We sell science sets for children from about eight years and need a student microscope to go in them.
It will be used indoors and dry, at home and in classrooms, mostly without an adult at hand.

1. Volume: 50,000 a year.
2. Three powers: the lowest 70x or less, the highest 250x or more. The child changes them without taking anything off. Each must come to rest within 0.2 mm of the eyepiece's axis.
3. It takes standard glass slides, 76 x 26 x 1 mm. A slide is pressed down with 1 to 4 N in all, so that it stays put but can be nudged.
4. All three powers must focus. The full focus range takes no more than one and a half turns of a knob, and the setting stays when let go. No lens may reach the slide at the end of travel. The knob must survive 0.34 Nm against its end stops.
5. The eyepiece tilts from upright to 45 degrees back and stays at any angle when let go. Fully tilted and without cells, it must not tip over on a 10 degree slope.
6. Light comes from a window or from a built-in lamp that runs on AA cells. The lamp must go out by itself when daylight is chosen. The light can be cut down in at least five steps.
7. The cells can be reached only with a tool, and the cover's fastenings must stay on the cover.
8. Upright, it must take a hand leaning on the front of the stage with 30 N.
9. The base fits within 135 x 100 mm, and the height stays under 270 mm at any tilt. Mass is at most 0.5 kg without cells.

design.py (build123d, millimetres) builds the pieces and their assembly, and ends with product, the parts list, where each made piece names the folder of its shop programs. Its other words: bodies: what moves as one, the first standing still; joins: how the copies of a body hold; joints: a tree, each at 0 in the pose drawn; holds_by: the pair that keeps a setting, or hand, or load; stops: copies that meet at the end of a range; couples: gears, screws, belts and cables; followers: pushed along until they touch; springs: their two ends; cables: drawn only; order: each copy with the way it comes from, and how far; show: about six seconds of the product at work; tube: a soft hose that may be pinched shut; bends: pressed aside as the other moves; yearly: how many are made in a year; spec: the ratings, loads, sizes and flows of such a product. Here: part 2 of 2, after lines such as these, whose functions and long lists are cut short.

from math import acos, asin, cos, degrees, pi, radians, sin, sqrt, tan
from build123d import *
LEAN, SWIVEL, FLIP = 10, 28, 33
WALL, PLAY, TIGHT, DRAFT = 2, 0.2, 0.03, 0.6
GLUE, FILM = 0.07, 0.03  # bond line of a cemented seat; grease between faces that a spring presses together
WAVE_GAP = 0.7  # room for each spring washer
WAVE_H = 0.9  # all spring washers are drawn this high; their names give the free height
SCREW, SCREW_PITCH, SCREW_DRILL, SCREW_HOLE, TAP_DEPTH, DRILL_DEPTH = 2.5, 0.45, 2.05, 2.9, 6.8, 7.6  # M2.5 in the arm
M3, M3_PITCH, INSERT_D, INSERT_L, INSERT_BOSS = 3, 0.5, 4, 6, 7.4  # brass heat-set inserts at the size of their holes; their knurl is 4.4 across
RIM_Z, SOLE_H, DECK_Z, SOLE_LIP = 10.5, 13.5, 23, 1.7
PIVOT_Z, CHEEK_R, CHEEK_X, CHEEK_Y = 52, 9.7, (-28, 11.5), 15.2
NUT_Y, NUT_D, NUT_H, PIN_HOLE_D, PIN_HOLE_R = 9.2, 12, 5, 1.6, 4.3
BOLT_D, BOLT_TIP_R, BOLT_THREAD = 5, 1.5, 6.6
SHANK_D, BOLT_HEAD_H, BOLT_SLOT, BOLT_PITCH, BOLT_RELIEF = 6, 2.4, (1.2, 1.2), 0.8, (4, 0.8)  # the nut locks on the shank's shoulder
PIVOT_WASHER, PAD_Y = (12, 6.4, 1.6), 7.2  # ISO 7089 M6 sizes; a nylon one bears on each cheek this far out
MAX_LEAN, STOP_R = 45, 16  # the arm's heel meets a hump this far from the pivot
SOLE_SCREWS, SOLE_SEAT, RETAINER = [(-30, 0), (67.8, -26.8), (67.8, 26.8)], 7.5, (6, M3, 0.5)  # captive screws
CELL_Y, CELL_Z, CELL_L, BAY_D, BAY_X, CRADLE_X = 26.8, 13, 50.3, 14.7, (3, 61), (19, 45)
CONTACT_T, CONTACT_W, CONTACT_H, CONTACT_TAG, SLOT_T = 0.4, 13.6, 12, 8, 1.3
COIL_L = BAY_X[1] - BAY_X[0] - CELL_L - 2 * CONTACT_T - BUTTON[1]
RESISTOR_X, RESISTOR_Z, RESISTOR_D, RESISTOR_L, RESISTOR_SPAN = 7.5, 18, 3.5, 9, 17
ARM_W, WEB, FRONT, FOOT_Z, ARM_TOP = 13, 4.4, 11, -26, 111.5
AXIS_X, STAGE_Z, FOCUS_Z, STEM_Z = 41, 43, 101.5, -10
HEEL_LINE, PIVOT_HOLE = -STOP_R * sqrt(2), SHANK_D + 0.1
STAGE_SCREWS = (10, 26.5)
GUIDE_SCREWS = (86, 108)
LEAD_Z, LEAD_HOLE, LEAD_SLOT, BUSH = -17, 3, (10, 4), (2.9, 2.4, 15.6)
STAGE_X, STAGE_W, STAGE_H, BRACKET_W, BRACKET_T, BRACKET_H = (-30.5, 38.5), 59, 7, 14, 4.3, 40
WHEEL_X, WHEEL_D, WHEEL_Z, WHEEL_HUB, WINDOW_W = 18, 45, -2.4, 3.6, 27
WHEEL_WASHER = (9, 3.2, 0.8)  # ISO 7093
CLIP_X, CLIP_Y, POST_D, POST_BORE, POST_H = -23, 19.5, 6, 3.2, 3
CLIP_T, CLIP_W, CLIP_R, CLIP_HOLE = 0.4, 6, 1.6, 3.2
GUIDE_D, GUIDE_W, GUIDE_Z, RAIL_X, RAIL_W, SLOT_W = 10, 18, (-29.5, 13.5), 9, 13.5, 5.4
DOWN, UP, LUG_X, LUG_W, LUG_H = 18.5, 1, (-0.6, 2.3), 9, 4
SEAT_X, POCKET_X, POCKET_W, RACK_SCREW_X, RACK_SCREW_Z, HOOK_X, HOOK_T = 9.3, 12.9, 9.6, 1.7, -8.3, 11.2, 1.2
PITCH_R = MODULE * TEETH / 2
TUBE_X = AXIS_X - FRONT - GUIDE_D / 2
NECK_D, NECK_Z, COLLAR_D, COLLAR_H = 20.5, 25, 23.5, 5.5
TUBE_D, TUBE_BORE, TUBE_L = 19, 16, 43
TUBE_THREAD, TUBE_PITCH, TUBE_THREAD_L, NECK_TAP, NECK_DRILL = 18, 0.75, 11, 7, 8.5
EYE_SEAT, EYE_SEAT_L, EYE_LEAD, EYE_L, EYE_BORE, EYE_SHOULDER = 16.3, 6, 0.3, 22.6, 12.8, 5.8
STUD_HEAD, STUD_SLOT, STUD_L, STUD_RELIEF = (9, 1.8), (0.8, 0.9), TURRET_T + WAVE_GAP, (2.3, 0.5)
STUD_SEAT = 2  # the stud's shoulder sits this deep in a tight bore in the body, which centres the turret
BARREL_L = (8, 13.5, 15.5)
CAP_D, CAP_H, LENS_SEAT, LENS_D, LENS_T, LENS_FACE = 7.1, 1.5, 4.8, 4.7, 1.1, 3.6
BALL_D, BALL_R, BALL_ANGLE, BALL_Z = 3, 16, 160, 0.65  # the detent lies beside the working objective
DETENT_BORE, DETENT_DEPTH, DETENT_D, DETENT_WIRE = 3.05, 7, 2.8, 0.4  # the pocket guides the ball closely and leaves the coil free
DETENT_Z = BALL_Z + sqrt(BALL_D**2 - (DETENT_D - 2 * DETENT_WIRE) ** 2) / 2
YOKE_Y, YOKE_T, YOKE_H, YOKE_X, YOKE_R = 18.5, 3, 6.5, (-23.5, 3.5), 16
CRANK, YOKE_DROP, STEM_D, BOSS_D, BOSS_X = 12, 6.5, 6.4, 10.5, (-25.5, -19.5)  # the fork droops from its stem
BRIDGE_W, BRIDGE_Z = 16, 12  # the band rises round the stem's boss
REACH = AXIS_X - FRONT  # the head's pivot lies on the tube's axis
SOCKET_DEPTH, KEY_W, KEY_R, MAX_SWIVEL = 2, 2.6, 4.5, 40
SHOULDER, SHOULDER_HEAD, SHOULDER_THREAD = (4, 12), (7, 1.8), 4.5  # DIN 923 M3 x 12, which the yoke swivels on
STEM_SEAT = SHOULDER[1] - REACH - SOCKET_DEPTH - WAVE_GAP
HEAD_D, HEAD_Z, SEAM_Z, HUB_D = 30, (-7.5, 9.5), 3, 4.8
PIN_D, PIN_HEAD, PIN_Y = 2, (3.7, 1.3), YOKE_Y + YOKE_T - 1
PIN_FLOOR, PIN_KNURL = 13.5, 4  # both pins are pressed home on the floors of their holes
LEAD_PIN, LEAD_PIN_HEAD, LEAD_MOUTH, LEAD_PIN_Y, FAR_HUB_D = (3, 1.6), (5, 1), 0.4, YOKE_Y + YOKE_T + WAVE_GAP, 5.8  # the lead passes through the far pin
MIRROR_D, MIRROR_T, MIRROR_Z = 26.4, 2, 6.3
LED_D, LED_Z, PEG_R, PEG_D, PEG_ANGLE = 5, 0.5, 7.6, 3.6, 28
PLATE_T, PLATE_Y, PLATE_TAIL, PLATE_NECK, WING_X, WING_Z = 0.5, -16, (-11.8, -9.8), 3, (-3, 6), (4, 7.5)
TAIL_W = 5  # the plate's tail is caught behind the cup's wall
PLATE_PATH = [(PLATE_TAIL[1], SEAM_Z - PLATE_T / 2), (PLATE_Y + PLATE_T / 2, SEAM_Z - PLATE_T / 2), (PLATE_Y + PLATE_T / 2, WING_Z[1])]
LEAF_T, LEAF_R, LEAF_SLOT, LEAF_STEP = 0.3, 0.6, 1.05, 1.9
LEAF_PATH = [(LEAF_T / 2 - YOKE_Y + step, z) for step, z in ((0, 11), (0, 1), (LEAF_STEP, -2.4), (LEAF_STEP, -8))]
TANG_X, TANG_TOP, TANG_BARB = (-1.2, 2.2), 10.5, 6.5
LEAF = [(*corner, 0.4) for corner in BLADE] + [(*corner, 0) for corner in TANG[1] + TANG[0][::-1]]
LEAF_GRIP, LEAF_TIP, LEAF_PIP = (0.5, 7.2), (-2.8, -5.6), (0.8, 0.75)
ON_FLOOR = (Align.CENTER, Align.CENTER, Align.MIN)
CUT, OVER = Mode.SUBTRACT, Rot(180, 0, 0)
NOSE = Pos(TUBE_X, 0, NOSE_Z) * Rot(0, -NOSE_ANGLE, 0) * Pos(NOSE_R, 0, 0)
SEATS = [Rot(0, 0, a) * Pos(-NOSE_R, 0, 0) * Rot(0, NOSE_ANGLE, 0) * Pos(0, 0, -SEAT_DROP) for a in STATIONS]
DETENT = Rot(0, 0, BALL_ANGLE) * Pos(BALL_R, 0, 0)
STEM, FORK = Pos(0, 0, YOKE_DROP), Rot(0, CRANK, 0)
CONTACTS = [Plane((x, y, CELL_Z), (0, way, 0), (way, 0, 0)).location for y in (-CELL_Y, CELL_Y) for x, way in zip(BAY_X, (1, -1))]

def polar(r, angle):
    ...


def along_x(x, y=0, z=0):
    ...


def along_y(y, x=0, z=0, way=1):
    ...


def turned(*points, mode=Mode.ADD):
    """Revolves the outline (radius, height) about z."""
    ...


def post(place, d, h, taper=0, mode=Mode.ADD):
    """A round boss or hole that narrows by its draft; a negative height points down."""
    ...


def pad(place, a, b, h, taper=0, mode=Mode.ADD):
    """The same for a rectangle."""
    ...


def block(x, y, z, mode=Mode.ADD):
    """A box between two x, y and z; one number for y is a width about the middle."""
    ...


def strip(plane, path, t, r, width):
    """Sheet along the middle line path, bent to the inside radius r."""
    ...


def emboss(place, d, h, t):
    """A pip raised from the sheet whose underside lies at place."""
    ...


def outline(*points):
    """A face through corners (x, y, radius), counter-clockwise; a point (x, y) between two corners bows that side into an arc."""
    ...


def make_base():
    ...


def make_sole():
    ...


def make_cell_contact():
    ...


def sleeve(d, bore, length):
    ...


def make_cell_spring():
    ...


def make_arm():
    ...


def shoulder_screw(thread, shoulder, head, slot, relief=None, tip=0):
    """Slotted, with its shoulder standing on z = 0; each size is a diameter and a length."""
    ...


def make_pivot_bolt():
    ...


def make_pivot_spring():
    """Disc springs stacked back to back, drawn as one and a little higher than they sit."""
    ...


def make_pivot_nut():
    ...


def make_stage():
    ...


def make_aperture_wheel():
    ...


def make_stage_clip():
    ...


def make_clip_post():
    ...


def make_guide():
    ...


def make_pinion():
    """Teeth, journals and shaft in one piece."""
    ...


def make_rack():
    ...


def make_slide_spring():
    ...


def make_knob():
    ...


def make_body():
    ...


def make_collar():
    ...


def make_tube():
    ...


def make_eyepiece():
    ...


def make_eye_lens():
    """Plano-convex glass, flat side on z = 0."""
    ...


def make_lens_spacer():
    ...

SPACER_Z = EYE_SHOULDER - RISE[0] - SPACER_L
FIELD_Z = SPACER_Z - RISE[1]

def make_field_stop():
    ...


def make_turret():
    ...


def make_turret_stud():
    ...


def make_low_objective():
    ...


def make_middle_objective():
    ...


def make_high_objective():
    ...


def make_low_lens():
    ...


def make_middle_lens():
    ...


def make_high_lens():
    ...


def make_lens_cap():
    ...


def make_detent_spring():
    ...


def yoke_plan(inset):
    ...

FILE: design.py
def make_yoke():
    (back, tip), outer, end = YOKE_X, YOKE_Y + YOKE_T, -REACH - SOCKET_DEPTH
    with BuildPart() as side:
        pad(FORK * Pos(0, 0, -YOKE_H / 2), 60, 60, YOKE_H)
        pad(STEM * Pos(back, 0), 10, BRIDGE_W, BRIDGE_Z - YOKE_DROP, 3)
    with BuildPart() as p:
        with BuildSketch(Pos(0, 0, -YOKE_H / 2 - 1)):
            add(yoke_plan(0))
            add(yoke_plan(YOKE_T), mode=CUT)
            split(bisect_by=Plane.YZ.offset(tip), keep=Keep.BOTTOM)
        extrude(amount=YOKE_H + BRIDGE_Z, taper=DRAFT)
        add(side.part, mode=Mode.INTERSECT)
        with BuildSketch(FORK):  # grooves along the arms
            with Locations((-11, 0)):
                Rectangle(15, 3 * outer)
            add(yoke_plan(1.3), mode=CUT)
        extrude(amount=1.1, both=True, mode=CUT)
        for face in BOSS_X:
            post(STEM * along_x(back + YOKE_T / 2), BOSS_D, face - back - YOKE_T / 2, 3)
        post(STEM * along_x(end), STEM_D - 0.1, BOSS_X[0] - end, -DRAFT)
        pad(STEM * along_x(end, z=KEY_R / 2), KEY_W, KEY_R, SOCKET_DEPTH)
        post(STEM * along_x(end), SHOULDER[0] + PLAY, STEM_SEAT - end, -DRAFT, CUT)
        post(STEM * along_x(STEM_SEAT), SHOULDER_HEAD[0] + 2 * PLAY, YOKE_T, mode=CUT)
        # tab with a pocket for the switch leaf
        pad(Pos(LEAF_GRIP[0], -YOKE_Y - YOKE_T / 2), 2 * (tip - LEAF_GRIP[0]) - 0.2, YOKE_T - 0.2, LEAF_GRIP[1] + 1.5, DRAFT)
        pad(Pos(LEAF_GRIP[0], -YOKE_Y, LEAF_GRIP[1] - 1.5), 5.6, 2 * LEAF_SLOT + 2, 3)
        pad(Pos(LEAF_GRIP[0], LEAF_SLOT / 2 - YOKE_Y - 0.06, YOKE_H / 2), TANG_X[1] - TANG_X[0] + 0.1, LEAF_SLOT, 8, mode=CUT)
        pad(FORK * along_y(-PIN_Y, way=-1), 4, 4, YOKE_T, mode=CUT)
        post(along_y(0), PIN_D + PLAY, -outer, mode=CUT)
        post(along_y(0), LEAD_PIN[0] + PLAY, outer, mode=CUT)
    return p.part

def cup_notch():
    """The way in for the switch plate's neck."""
    with BuildPart() as p:
        pad(Pos(0, -MIRROR_D / 2, SEAM_Z - PLATE_T), PLATE_NECK, 5, 5, -1)
    return p.part


def make_lamp_cup():
    floor, spigot, root, peg = HEAD_Z[0], MIRROR_D / 2 + 0.25, 12.5, polar(PEG_R, PEG_ANGLE - 90)
    with BuildPart() as p:
        turned((LED_D / 2 + GLUE, LED_Z), (LED_D / 2 + GLUE, -2), (6, floor), (13.8, floor), (14.4, floor + 0.5), (HEAD_D / 2 - 0.2, SEAM_Z), (spigot, SEAM_Z), (spigot - 0.04, MIRROR_Z),
               (12.3, MIRROR_Z), (12.15, floor + 1.8), (7, floor + 1.8), (4.2, -1.4), (4.1, LED_Z))
        post(along_y(-spigot), HUB_D, spigot + PLAY - YOKE_Y)
        post(along_y(spigot), FAR_HUB_D, YOKE_Y - spigot)
        post(along_y(root, *peg), PEG_D, YOKE_Y + 1.5 - root)  # stop against a full turn, webbed to the hub
        pad(along_y(root) * Rot(0, 0, 90 - PEG_ANGLE) * Pos(PEG_R / 2, 0), PEG_R, WALL, YOKE_Y - 0.7 - root)
        post(Pos(0, PLATE_TAIL[1] + 1.2, SEAM_Z + 0.5), 2.3, floor + 0.5 - SEAM_Z, -DRAFT)  # backs the switch plate's tail
        post(along_y(-PIN_FLOOR), PIN_D - TIGHT, -YOKE_Y, mode=CUT)
        post(along_y(PIN_FLOOR), LEAD_PIN[0] - TIGHT, YOKE_Y, mode=CUT)
        post(along_y(PIN_FLOOR), LEAD_PIN[1], -3, mode=CUT)
        add(cup_notch(), mode=CUT)
    return p.part


def make_bezel():
    with BuildPart() as p:
        post(Pos(0, 0, SEAM_Z), HEAD_D, HEAD_Z[1] - SEAM_Z, 1)
        fillet(p.edges().sort_by(Axis.Z)[-1], 1.2)
        post(Pos(0, 0, SEAM_Z), MIRROR_D + 0.6, MIRROR_Z + MIRROR_T - SEAM_Z, DRAFT, CUT)
        post(Pos(0, 0, HEAD_Z[1]), MIRROR_D - 0.8, -2, 20, CUT)
    return p.part


def make_switch_plate():
    with BuildPart() as p:
        strip(Plane.YZ, PLATE_PATH, PLATE_T, PLATE_T, PLATE_NECK)
        block((-TAIL_W / 2, TAIL_W / 2), PLATE_TAIL, (SEAM_Z - PLATE_T, SEAM_Z))
        with BuildSketch(along_y(PLATE_Y, sum(WING_X) / 2, sum(WING_Z) / 2)):
            RectangleRounded(WING_X[1] - WING_X[0], WING_Z[1] - WING_Z[0], 1.2)
        extrude(amount=PLATE_T)
    return p.part


def make_switch_leaf():
    with BuildPart() as p:
        strip(Plane.YZ, LEAF_PATH, LEAF_T, LEAF_R, 14)
        extrude(Plane.XZ * outline(*LEAF), 2 * YOKE_Y, mode=Mode.INTERSECT)
        emboss(along_y(-YOKE_Y, *LEAF_GRIP), *LEAF_PIP, LEAF_T)
        emboss(along_y(LEAF_STEP - YOKE_Y, *LEAF_TIP), *LEAF_PIP, LEAF_T)
    return p.part


def pan_screw(d, length, head_d, head_h):
    with BuildPart() as p:
        post(Pos(), head_d, head_h)
        fillet(p.edges().sort_by(Axis.Z)[-1], head_h / 2)
        for angle in (0, 90):
            pad(Pos(0, 0, head_h) * Rot(0, 0, angle), head_d / 2, d / 4, -head_h / 2, mode=CUT)
        turned((0, 0), (0, -length), (0.38 * d, -length), (d / 2, 0.12 * d - length), (d / 2, 0))
    return p.part


def wave_washer(d, bore, t):
    with BuildPart() as p:
        with BuildSketch(Plane.XZ):
            with BuildLine():
                ThreePointArc((-d / 2 - 0.1, t / 2), (0, WAVE_H - t / 2), (d / 2 + 0.1, t / 2))
            trace(line_width=t)
        extrude(amount=d, both=True)
        add(sleeve(d, bore, 2 * WAVE_H), mode=Mode.INTERSECT)
    return p.part


def make_insert():
    with BuildPart() as p:
        add(OVER * sleeve(INSERT_D, M3, INSERT_L))
    return p.part


def make_head_pin():
    d, h = PIN_HEAD
    dome = (d * d / 4 + h * h) / (2 * h)
    with BuildPart() as p:
        with Locations((0, 0, h - dome)):
            Sphere(dome)
        split(bisect_by=Plane.XY)
        post(Pos(), PIN_D, PIN_FLOOR - PIN_Y)
    return p.part


def make_lead_pin():
    with BuildPart() as p:
        post(Pos(), LEAD_PIN[0], PIN_FLOOR - LEAD_PIN_Y)
        post(Pos(), *LEAD_PIN_HEAD)
        post(Pos(0, 0, LEAD_PIN_HEAD[1]), LEAD_PIN[1], -LEAD_PIN_Y, mode=CUT)
        post(Pos(0, 0, LEAD_PIN_HEAD[1]), LEAD_PIN[1] + 2 * LEAD_MOUTH, -LEAD_MOUTH, 45, CUT)
    return p.part


def make_resistor():
    with BuildPart() as p:
        Cylinder(RESISTOR_D / 2, RESISTOR_L)
        fillet(p.edges().filter_by(GeomType.CIRCLE), 0.8)
        Cylinder(0.3, RESISTOR_SPAN)
    return p.part

def make_cell():
    with BuildPart() as p:
        post(Pos(), 14.3, CELL_L - 1.2)
        chamfer(p.edges().filter_by(GeomType.CIRCLE), 0.4)
        post(Pos(), 5.1, CELL_L)
    return p.part

def make_led():
    with BuildPart() as p:
        post(Pos(), 5.8, 1)
        post(Pos(), LED_D, 6.1)
        with Locations((0, 0, 6.1)):
            Sphere(LED_D / 2)
        for x in (-1.25, 1.25):
            pad(Pos(x, 0), 0.5, 0.5, -4)
    return p.part


ARM = Pos(0, 0, PIVOT_Z) * Rot(0, -LEAN, 0)
STAGE = ARM * Pos(AXIS_X, 0, STAGE_Z)
WHEEL = STAGE * Pos(WHEEL_X, 0, WHEEL_Z)
WHEEL_STUD = WHEEL * Pos(0, 0, -WHEEL_HUB - WAVE_GAP)
FOCUS = ARM * Pos(FRONT + GUIDE_D / 2, 0, FOCUS_Z)
TURRET = FOCUS * NOSE
TUBE = FOCUS * Pos(TUBE_X, 0, NECK_Z + COLLAR_H)
EYE = TUBE * Pos(0, 0, TUBE_L)
YOKE = ARM * Pos(FRONT + REACH, 0, STEM_Z) * Rot(SWIVEL, 0, 0) * STEM.inverse()
HEAD = YOKE * Rot(0, FLIP, 0)
BALL = TURRET * DETENT
TIPS = [TURRET * seat * Pos(0, 0, -length) for seat, length in zip(SEATS, BARREL_L)]
POSTS = [STAGE * Pos(CLIP_X, y) for y in (-CLIP_Y, CLIP_Y)]
COILS = [CONTACTS[k] * Pos(0, 0, CONTACT_T) for k in (1, 2)]
RESISTOR = along_y(0, RESISTOR_X, RESISTOR_Z)

if __name__ == "__main__":
    contact, coil, cell, clip, clip_post = make_cell_contact(), make_cell_spring(), make_cell(), make_stage_clip(), make_clip_post()
    knob, cap, glass, insert = make_knob(), make_lens_cap(), make_eye_lens(), make_insert()
    washer, retainer, wave_5 = sleeve(*PIVOT_WASHER), sleeve(*RETAINER), wave_washer(9, 5.3, 0.17)
    screw, sole_screw, tapping = pan_screw(SCREW, 8, 5, 2.1), pan_screw(M3, 8, 5.6, 2.4), pan_screw(3, 10, 5.3, 2.3)
    assembly = Compound(children=[
        Location() * make_base(),  # Base-1
        Location() * make_sole(),  # Sole-1
        *[Pos(x, y, RIM_Z) * OVER * insert for x, y in SOLE_SCREWS],  # Base insert
        *[Pos(x, y, SOLE_SEAT) * OVER * sole_screw for x, y in SOLE_SCREWS],  # Sole screw
        *[Pos(x, y, SOLE_SEAT + WALL) * retainer for x, y in SOLE_SCREWS],  # Screw retainer
        *[place * contact for place in CONTACTS],  # Cell contact
        *[place * coil for place in COILS],  # Cell spring
        *[place * Pos(0, 0, COIL_L) * cell for place in COILS],  # Cell
        RESISTOR * make_resistor(),  # Resistor-1
        ARM * make_arm(),  # Arm-1
        *[along_y(way * PAD_Y, z=PIVOT_Z, way=-way) * washer for way in (-1, 1)],  # Friction washer
        ARM * along_x(FRONT, z=LEAD_Z) * OVER * sleeve(*BUSH),  # Lead bush-1
        along_y(-NUT_Y, z=PIVOT_Z) * make_pivot_bolt(),  # Pivot bolt-1
        along_y(NUT_Y, z=PIVOT_Z) * washer,  # Pivot washer-1
        along_y(NUT_Y + PIVOT_WASHER[2] - PLAY / 2, z=PIVOT_Z) * make_pivot_spring(),  # Pivot spring-1
        along_y(-NUT_Y, z=PIVOT_Z, way=-1) * Rot(0, 0, 62) * make_pivot_nut(),  # Pivot nut-1
        STAGE * make_stage(),  # Stage-1
        *[ARM * along_x(FRONT + WALL, z=z) * screw for z in STAGE_SCREWS],  # Stage screw
        WHEEL * make_aperture_wheel(),  # Aperture wheel-1
        WHEEL_STUD * wave_5,  # Wheel washer-1
        WHEEL_STUD * OVER * sleeve(*WHEEL_WASHER),  # Plain washer-1
        WHEEL_STUD * OVER * Pos(0, 0, WHEEL_WASHER[2]) * pan_screw(2.5, 6, 4.4, 1.9),  # Wheel screw-1
        *[place * clip_post for place in POSTS],  # Clip post
        *[place * Pos(0, 0, POST_H + CLIP_T / 2) * clip for place in POSTS],  # Stage clip
        *[place * Pos(0, 0, POST_H + CLIP_T) * tapping for place in POSTS],  # Clip screw
        FOCUS * make_guide(),  # Guide-1
        *[ARM * along_x(FRONT + WALL, z=z) * screw for z in GUIDE_SCREWS],  # Guide screw
        FOCUS * along_y(0) * make_pinion(),  # Pinion-1
        *[FOCUS * along_y(way * (GUIDE_W / 2 + PLAY), way=way) * knob for way in (-1, 1)],  # Knob
        FOCUS * make_body(),  # Body-1
        FOCUS * make_rack(),  # Rack-1
        FOCUS * make_slide_spring(),  # Slide spring-1
        FOCUS * along_x(RACK_SCREW_X, z=RACK_SCREW_Z) * OVER * pan_screw(2.2, 12, 3.9, 1.6),  # Rack screw-1
        TUBE * Pos(0, 0, -COLLAR_H) * make_collar(),  # Collar-1
        TUBE * make_tube(),  # Tube-1
        EYE * make_eyepiece(),  # Eyepiece-1
        EYE * Pos(0, 0, EYE_SHOULDER) * OVER * glass,  # Eyepiece lens-1
        EYE * Pos(0, 0, SPACER_Z) * make_lens_spacer(),  # Lens spacer-1
        EYE * Pos(0, 0, FIELD_Z) * glass,  # Eyepiece lens-2
        EYE * Pos(0, 0, FIELD_Z) * make_field_stop(),  # Field stop-1
        TURRET * Pos(0, 0, STUD_SEAT) * OVER * insert,  # Turret insert-1
        TURRET * make_turret(),  # Turret-1
        TURRET * Pos(0, 0, -STUD_L) * wave_5,  # Turret washer-1
        TURRET * Pos(0, 0, STUD_SEAT) * OVER * make_turret_stud(),  # Turret stud-1
        BALL * Pos(0, 0, BALL_Z) * Sphere(BALL_D / 2),  # Detent ball-1
        BALL * Pos(0, 0, DETENT_Z) * make_detent_spring(),  # Detent spring-1
        TURRET * SEATS[0] * make_low_objective(),  # Low objective-1
        TURRET * SEATS[1] * make_middle_objective(),  # Middle objective-1
        TURRET * SEATS[2] * make_high_objective(),  # High objective-1
        TIPS[0] * Pos(0, 0, CAP_H) * make_low_lens(),  # Low lens-1
        TIPS[1] * Pos(0, 0, CAP_H) * make_middle_lens(),  # Middle lens-1
        TIPS[2] * Pos(0, 0, CAP_H) * make_high_lens(),  # High lens-1
        *[place * cap for place in TIPS],  # Lens cap
        YOKE * make_yoke(),  # Yoke-1
        YOKE * STEM * along_x(STEM_SEAT + WAVE_GAP) * OVER * wave_washer(7, 4.2, 0.2),  # Yoke washer-1
        YOKE * STEM * along_x(-REACH - SOCKET_DEPTH) * shoulder_screw((M3, SHOULDER_THREAD), SHOULDER, SHOULDER_HEAD, STUD_SLOT),  # Yoke screw-1
        YOKE * make_switch_leaf(),  # Switch leaf-1
        HEAD * make_lamp_cup(),  # Lamp cup-1
        HEAD * make_bezel(),  # Bezel-1
        HEAD * Pos(0, 0, MIRROR_Z) * Cylinder(MIRROR_D / 2, MIRROR_T, align=ON_FLOOR),  # Mirror-1
        HEAD * Pos(0, 0, LED_Z + 1) * OVER * Rot(0, 0, 90) * make_led(),  # LED-1
        HEAD * make_switch_plate(),  # Switch plate-1
        YOKE * FORK * along_y(YOKE_Y + YOKE_T - PLAY / 2) * wave_washer(6.5, 3.2, 0.15),  # Head washer-1
        HEAD * along_y(-PIN_Y, way=-1) * make_head_pin(),  # Head pin-1
        HEAD * along_y(LEAD_PIN_Y) * make_lead_pin(),  # Lead pin-1
    ])


def at(place, x=0, y=0, z=0):
    return list((place * Pos(x, y, z)).position)


def toward(place, x=0, y=0, z=0):
    return list((place * Pos(x, y, z)).position - place.position)


def put(copies, place=Location(), x=0, y=0, z=0):
    """A step of assembly: the copies come from this far away."""
    way = Vector(toward(place, x, y, z))
    return {"put": copies.split(", "), "from": list(way.normalized()), "travel": round(way.length)} if way.length else {"put": [copies]}


def hinge(name, on, moves, place, axis, **more):
    return {"name": name, "type": "hinge", "on": on, "moves": moves, "at": at(place), "axis": toward(place, *axis), **more}


def made(material, finish, *names, **more):
    return {name: {"folder": name.lower().replace(" ", "_"), "material": material, "finish": finish, **more} for name in names}


def bought(what, *names, **more):
    return {name: {"bought": what, **more} for name in names}


def thread(male, d, pitch, place, start, end):
    return {"male": male, "d": d, "pitch": pitch, "from": at(place, z=start), "to": at(place, z=end)}


def plastics_screw(d, length, pitch, *names):
    return bought(f"thread-forming pan-head screw for plastics {d} x {length}", *names, material="steel", finish="zinc steel", threads=[thread(True, d, -pitch, Location(), 0, -length)])


def lead(colour, *stops):
    return {"d": 1, "finish": f"{colour} plastic", "through": [[body, at(place, *point), toward(place, *way)] for body, place, point, way in stops]}


SPRUNG = {"material": "spring steel", "finish": "blackened steel", "flexible": True}
POWERS = ("Low", "Middle", "High")
FEED = radians(PITCH_R)  # mm of focus for each degree of the knob
PEG_STOP = degrees(asin((YOKE_H + PEG_D) / 2 / PEG_R))
FLIP_RANGE = [FLIP - CRANK - PEG_ANGLE + a for a in (PEG_STOP - 90, 270 - PEG_STOP)]
TAG, FLOOR = (0, -CONTACT_TAG - 1.2, 0), Location()


def through_foot(y):
    """A lead's way from a loop in the base, which pays out as the arm tilts, through the hump and the arm's foot."""
    x = HEEL_LINE - LEAD_Z
    return [("base", FLOOR, (-20, 12 * y, 10), (0, -y, 1)), ("base", FLOOR, (x, y, PIVOT_Z + LEAD_Z - 3), (0, 0, 1)),
            ("arm", ARM, (x + 1, y, LEAD_Z), (1, 0, 0)), ("arm", ARM, (FRONT, y, LEAD_Z), (1, 0, 0))]


product = {
    "name": "Student microscope",
    "yearly": 50000,
    "pieces": {
        **made("ABS", "white plastic", "Base"),
        **made("zinc", "white paint", "Arm"),
        **made("ABS", "black plastic", "Sole", "Guide", "Eyepiece", "Lens spacer", "Field stop", "Lens cap", "Lamp cup", "Bezel"),
        **made("PBT-GF30", "black plastic", "Stage", "Yoke"),
        **made("ABS", "black plastic", "Body", threads=[thread(False, TUBE_THREAD, TUBE_PITCH, Pos(TUBE_X, 0, NECK_Z), 0, -NECK_TAP)]),
        **made("ABS", "grey plastic", "Aperture wheel"),
        **made("ABS", "chrome", "Knob", "Collar", "Turret", *[f"{n} objective" for n in POWERS]),
        **made("acrylic", "clear", *[f"{n} lens" for n in POWERS]),
        **made("zinc", "zinc", "Rack", "Pinion"),  # greased, as are the rails and the turret's seat
        **made("aluminium 6063-T6", "polished aluminium", "Tube", threads=[thread(True, TUBE_THREAD, TUBE_PITCH, FLOOR, -2 * TUBE_PITCH, -TUBE_THREAD_L)]),
        **made("cold-heading steel C10C", "zinc steel", "Clip post"),
        **made("cold-heading steel C10C", "blackened steel", "Head pin", "Lead pin"),
        **made("cold-heading steel C10C", "zinc steel", "Pivot bolt", threads=[thread(True, BOLT_D, BOLT_PITCH, FLOOR, -BOLT_RELIEF[1], -BOLT_THREAD)]),
        **made("cold-heading steel C10C", "zinc steel", "Pivot nut", threads=[thread(False, BOLT_D, BOLT_PITCH, FLOOR, 0, NUT_H)]),
        **made("cold-heading steel C10C", "zinc steel", "Turret stud", threads=[thread(True, M3, M3_PITCH, FLOOR, -STUD_RELIEF[1], -INSERT_L)]),
        **made("stainless spring steel 301", "stainless steel", "Stage clip", flexible=True),
        **made("spring steel", "blackened steel", "Slide spring", flexible=True),  # hardened strip, greased
        **made("stainless steel 304", "stainless steel", "Detent spring"),
        **made("spring steel", "nickel", "Cell spring"),  # music wire
        **made("steel DC01", "nickel", "Cell contact"),
        **made("brass C260", "nickel", "Switch plate"),
        **made("phosphor bronze", "nickel", "Switch leaf", flexible=True),
        **plastics_screw(3, 10, 1.3, "Clip screw"),
        **plastics_screw(2.5, 6, 1.1, "Wheel screw"),
        **plastics_screw(2.2, 12, 1, "Rack screw"),
        **bought("ISO7045 M2.5x8", "Stage screw", "Guide screw"),
        **bought("ISO7045 M3x8", "Sole screw"),
        **bought("INSERT M3x6", "Base insert", "Turret insert"),
        **bought("screw retaining washer for M3, 6 x 0.5", "Screw retainer", material="PA6", finish="white plastic"),
        **bought("slotted shoulder screw DIN 923, M3 x 12", "Yoke screw", material="steel", finish="zinc steel", threads=[thread(True, M3, M3_PITCH, FLOOR, 0, -SHOULDER_THREAD)]),
        **bought("ISO7089 M6", "Pivot washer"),
        **bought("NYLON M6", "Friction washer"),
        **bought("large washer ISO 7093, 9 x 3.2 x 0.8", "Plain washer", material="steel", finish="zinc steel"),
        **bought("stack of 4 disc springs DIN 2093, 12.5 x 6.2 x 0.5, free height 3.4, 240 N", "Pivot spring", **SPRUNG),
        **bought("wave spring washer 9 x 5.3 x 0.17, free height 1.2, 10 N", "Turret washer", **SPRUNG),
        **bought("wave spring washer 9 x 5.3 x 0.17, free height 1.1, 8 N", "Wheel washer", **SPRUNG),
        **bought("wave spring washer 7 x 4.2 x 0.2, free height 1.1, 21 N", "Yoke washer", **SPRUNG),
        **bought("wave spring washer 6.5 x 3.2 x 0.15, free height 1.1, 13 N", "Head washer", **SPRUNG),
        **bought("insulating sleeve 2.9 x 2.4 x 15.6", "Lead bush", material="PVC", finish="white plastic"),
        **bought("fusible resistor 10 ohm 1 W", "Resistor", finish="grey paint", grams=0.4),
        **bought("BALL 3", "Detent ball"),
        **bought("CELL AA", "Cell"),
        **bought("LED 5", "LED", finish="clear"),  # white, narrow beam, of the low-voltage bin for two cells: 2.7 to 2.9 V at 20 mA
        **bought("plano-convex lens 12.5, f 28", "Eyepiece lens", material="glass", finish="clear"),
        **bought("round mirror 26.4 x 2", "Mirror", material="glass", finish="chrome"),  # silvered and painted on its back
    },
    "bodies": {
        "base": ["Base-1"],
        "arm": ["Arm-1", "Friction washer-1", "Friction washer-2", "Lead bush-1", "Stage-1", "Guide-1", "Wheel washer-1", "Plain washer-1", "Wheel screw-1", "Yoke washer-1", "Yoke screw-1",
                *[f"{n}-{k}" for n in ("Stage screw", "Clip post", "Stage clip", "Clip screw", "Guide screw") for k in (1, 2)]],
        "wheel": ["Aperture wheel-1"],
        "knobs": ["Pinion-1", "Knob-1", "Knob-2"],
        "tube": ["Body-1", "Rack-1", "Slide spring-1", "Rack screw-1", "Collar-1", "Tube-1", "Eyepiece-1", "Eyepiece lens-1", "Eyepiece lens-2", "Lens spacer-1", "Field stop-1",
                 "Turret insert-1", "Turret washer-1", "Turret stud-1", "Detent spring-1"],
        "turret": ["Turret-1", *[c for k, n in enumerate(POWERS, 1) for c in (f"{n} objective-1", f"{n} lens-1", f"Lens cap-{k}")]],
        "ball": ["Detent ball-1"],
        "yoke": ["Yoke-1", "Switch leaf-1", "Head washer-1"],
        "head": ["Lamp cup-1", "Bezel-1", "Mirror-1", "LED-1", "Switch plate-1", "Head pin-1", "Lead pin-1"],
    },
    "joins": [
        *[[f"Cell contact-{k}", "Base-1", "press"] for k in (1, 2, 3, 4)],
        *[[f"Cell spring-{k}", f"Cell contact-{k + 1}", "solder"] for k in (1, 2)],
        *[[f"Base insert-{k}", "Base-1", "press"] for k in (1, 2, 3)], ["Turret insert-1", "Body-1", "press"],  # set hot
        ["Turret stud-1", "Body-1", "press"],  # its thread draws the shoulder into the tight bore
        *[[f"Knob-{k}", "Pinion-1", "glue"] for k in (1, 2)],
        *[[f"{n} objective-1", "Turret-1", "glue"] for n in POWERS],  # centred on a target while the cement sets
        *[[f"Lens cap-{k}", f"{n} objective-1", "glue"] for k, n in enumerate(POWERS, 1)],
        *[[copy, "Lamp cup-1", "press"] for copy in ("Head pin-1", "Lead pin-1")],  # on their knurled tips
        *[[copy, "Lamp cup-1", "glue"] for copy in ("LED-1", "Bezel-1")],
        ["Eyepiece-1", "Tube-1", "press"], ["Field stop-1", "Eyepiece-1", "glue"], ["Switch leaf-1", "Yoke-1", "press"],
        ["Lead bush-1", "Arm-1", "glue"], ["Resistor-1", "Base-1", "glue"],
    ],
    "joints": [
        hinge("tilt", "base", "arm", ARM, (0, -1, 0), range=[-LEAN, MAX_LEAN - LEAN], holds_by=["Friction washer-1", "Base-1"]),
        hinge("aperture", "arm", "wheel", WHEEL, (0, 0, -1), type="turn-slide", range=[0, 0.3], holds_by=["Wheel washer-1", "Aperture wheel-1"]),
        hinge("knob", "arm", "knobs", FOCUS, (0, -1, 0), range=[-DOWN / FEED, UP / FEED], holds_by=["Slide spring-1", "Guide-1"]),
        {"name": "focus", "type": "slide", "on": "arm", "moves": "tube", "at": at(FOCUS, RAIL_X), "axis": toward(FOCUS, z=1), "range": [-DOWN, UP],
         "holds_by": ["Slide spring-1", "Guide-1"]},
        hinge("turret", "tube", "turret", TURRET, (0, 0, 1), holds_by=["Turret washer-1", "Turret-1"]),  # the detent ball holds it too
        {"name": "detent", "type": "slide", "on": "tube", "moves": "ball", "at": at(BALL, z=BALL_Z), "axis": toward(BALL, z=1), "range": [0, 0.6]},
        hinge("swivel", "arm", "yoke", ARM * Pos(FRONT, 0, STEM_Z), (1, 0, 0), range=[-MAX_SWIVEL - SWIVEL, MAX_SWIVEL - SWIVEL], holds_by=["Yoke washer-1", "Yoke-1"]),
        hinge("flip", "yoke", "head", HEAD, (0, -1, 0), range=FLIP_RANGE, holds_by=["Head washer-1", "Lead pin-1"]),
    ],
    "stops": [
        *[{"joint": "tilt", "at": a - LEAN, "between": ["Arm-1", "Base-1"]} for a in (0, MAX_LEAN)],
        {"joint": "focus", "at": -DOWN, "between": ["Rack-1", "Guide-1"]}, {"joint": "focus", "at": UP, "between": ["Rack-1", "Pinion-1"]},
        *[{"joint": "swivel", "at": a - SWIVEL, "between": ["Yoke-1", "Arm-1"]} for a in (-MAX_SWIVEL, MAX_SWIVEL)],
        *[{"joint": "flip", "at": a, "between": ["Lamp cup-1", "Yoke-1"]} for a in FLIP_RANGE],
    ],
    "couples": [{"follows": "focus", "drive": "knob", "ratio": FEED, "between": ["Rack-1", "Pinion-1"]}],
    "followers": [{"joint": "detent", "between": ["Detent ball-1", "Turret-1"], "toward": -1},
                  {"joint": "aperture.slide", "between": ["Aperture wheel-1", "Stage-1"], "toward": -1}],
    "springs": [{"copy": "Detent spring-1", "from": ["ball", at(BALL, z=DETENT_Z)], "to": ["tube", at(BALL, z=DETENT_DEPTH)]}],
    "bends": [["Switch leaf-1", "Switch plate-1"], ["Slide spring-1", "Guide-1"], ["Wheel washer-1", "Aperture wheel-1"]],

    "cables": [  # soldered at both ends and cemented along the fork; drawn with less than their full slack
        # the cells are linked through the resistor, which keeps the lamp under 30 mA on new cells and a short to 0.3 A
        *[lead("black", ("base", CONTACTS[k], TAG, (-1, 0, 0)), ("base", FLOOR, (40, 36 * y, 4), (-1, 0, 0)), ("base", FLOOR, (9, 20 * y, 3.5), (-0.3, -y, 0)),
               ("base", RESISTOR, (0, 0, y * RESISTOR_SPAN / 2), (0, 0, -y))) for k, y in ((1, -1), (3, 1))],
        # plus to the switch leaf
        lead("white", ("base", CONTACTS[0], TAG, (0, 0, -1)), *through_foot(-0.55), ("yoke", YOKE * FORK, (-22, -5, -4.2), (1, -0.2, 0)),
             ("yoke", YOKE * FORK, (-18.8, -10, 1), (0.3, -1, 0.3)), ("yoke", YOKE * FORK, (-11.5, -17, 2.2), (1, -0.3, 0)), ("yoke", YOKE * FORK, (-5, -17.8, 2.2), (1, 0, 0))),
        # switch plate to the anode
        lead("red", ("head", HEAD, (0, PLATE_TAIL[1] - 1, SEAM_Z), (0, 1, 0.5)), ("head", HEAD, (0, -1.25, LED_Z + 3.5), (0, 1, 0))),
        # minus to the cathode: cemented in the far groove and on the cup's floor, it only twists in the hollow pin as the head flips
        lead("blue", ("base", CONTACTS[2], TAG, (0, 0, -1)), *through_foot(0.55), ("yoke", YOKE * FORK, (-21.5, 2, -4.6), (1, 0, 0)), ("yoke", YOKE * FORK, (-18.5, 4, 1), (0, 0.6, 1)),
             ("yoke", YOKE * FORK, (-17, 12, 2), (0.6, 1, 0.3)), ("yoke", YOKE * FORK, (-14.5, 18.4, 4), (0.2, 1, 0)), ("yoke", YOKE * FORK, (-11, 21.7, 0.3), (1, 0.3, -0.2)),
             ("yoke", YOKE * FORK, (-3.5, 27, 0), (1, 0, 0)), ("head", HEAD, (0, LEAD_PIN_Y + 1, 0), (0, -1, 0)), ("head", HEAD, (0, 11.5, 0), (0, -1, 0)),
             ("head", HEAD, (0, 7.5, -3.5), (0, -1, 0)), ("head", HEAD, (0, 5, 1.5), (0, -0.3, 1)),
             ("head", HEAD, (0, 1.25, LED_Z + 3.5), (0, -1, 0))),
    ],
    "order": [
        put("Base-1"), put("Base insert-1, Base insert-2, Base insert-3", z=-15), put("Resistor-1", z=-20), put("Cell contact-1, Cell contact-4", z=-20),
        *[step for k in (1, 2) for step in ({"group": f"minus {k}", "steps": [put(f"Cell contact-{k + 1}"), put(f"Cell spring-{k}", CONTACTS[k], z=10)]}, put(f"@minus {k}", z=-20))],
        {"group": "arm", "steps": [put("Arm-1"), put("Lead bush-1", ARM, x=20), put("Friction washer-1", y=-10), put("Friction washer-2", y=10)]}, put("@arm", x=30, z=40),
        {"group": "bolt", "steps": [put("Pivot bolt-1"), put("Pivot spring-1", y=-35), put("Pivot washer-1", y=-35)]}, put("@bolt", y=40), put("Pivot nut-1", y=-15),
        {"group": "stage", "steps": [put("Stage-1"), *[put(c, STAGE, z=-15) for c in ("Aperture wheel-1", "Wheel washer-1", "Plain washer-1", "Wheel screw-1")],
                                     *[put(f"{n}-1, {n}-2", STAGE, z=15) for n in ("Clip post", "Stage clip", "Clip screw")]]},
        put("@stage", ARM, x=30), put("Stage screw-1, Stage screw-2", ARM, x=25),
        {"group": "yoke", "steps": [put("Yoke-1"), put("Switch leaf-1", YOKE, z=-20)]},
        put("@yoke", ARM, x=20), put("Yoke washer-1", ARM, x=20), put("Yoke screw-1", ARM, x=25),
        {"group": "head", "steps": [put("Lamp cup-1"), *[put(c, HEAD, z=20) for c in ("LED-1", "Switch plate-1", "Mirror-1", "Bezel-1")]]},
        {"put": ["@head"], "path": [toward(YOKE, x=-1.5), toward(YOKE, z=-12), toward(ARM, x=60)]}, put("Head pin-1", HEAD, y=-12),
        put("Head washer-1", HEAD, y=10), put("Lead pin-1", HEAD, y=12),
        put("Guide-1", ARM, x=20), put("Guide screw-1, Guide screw-2", ARM, x=25),
        *[{"group": f"{n} objective", "steps": [put(f"{n} objective-1"), put(f"{n} lens-1", TIPS[k], z=-10), put(f"Lens cap-{k + 1}", TIPS[k], z=-10)]} for k, n in enumerate(POWERS)],
        {"group": "body", "steps": [
            put("Body-1"), put("Turret insert-1", TURRET, z=-15), put("Slide spring-1", FOCUS, x=-15),
            {"put": ["Rack-1"], "path": [toward(FOCUS, z=-2.5), toward(FOCUS, x=-15)]}, put("Rack screw-1", FOCUS, x=-15),
            *[put(c, TURRET, z=-15) for c in ("Detent spring-1", "Detent ball-1", "Turret-1", "Turret washer-1", "Turret stud-1")],
            *[put(f"@{n} objective", tip, z=-15) for n, tip in zip(POWERS, TIPS)]]},
        put("@body", FOCUS, z=60),
        put("Pinion-1", y=35), put("Knob-1", y=-15), put("Knob-2", y=15),
        {"group": "tube", "steps": [put("Tube-1"), put("Collar-1", TUBE, z=-15)]}, put("@tube", TUBE, z=15),
        {"group": "eyepiece", "steps": [put("Eyepiece-1"), *[put(c, EYE, z=-30) for c in ("Eyepiece lens-1", "Lens spacer-1", "Eyepiece lens-2", "Field stop-1")]]},
        put("@eyepiece", EYE, z=25),
        {"group": "sole", "steps": [put("Sole-1"), put("Screw retainer-1, Screw retainer-2, Screw retainer-3", z=10)]},
        put("Cell-1, Cell-2", z=-25), put("@sole", z=-20), put("Sole screw-1, Sole screw-2, Sole screw-3", z=-20),
    ],
    "show": [
        {"move": {"tilt": 20}, "seconds": 1}, {"move": {"swivel": -SWIVEL, "flip": 180 + FLIP}, "seconds": 1.2}, {"light": True, "seconds": 0.4},
        {"move": {"turret": 120, "aperture.turn": 60}, "light": True, "seconds": 1.2}, {"move": {"knob": -(DOWN - 1) / FEED}, "light": True, "seconds": 1.4},
        {"move": {"knob": -11 / FEED}, "light": True, "seconds": 1},
    ],
    "spec": {"size": [None, None, 240], "volts": 3, "work": [{"drive": "knob", "by": "finger", "out": "focus", "travel": UP + DOWN, "newtons": 4}],
             "loads": [{"joint": "knob", "newton_metres": 0.34}, {"on": "Stage-1", "newtons": 30, "way": toward(STAGE, z=-1), "at": at(STAGE, STAGE_X[1] - 4)}]},
}
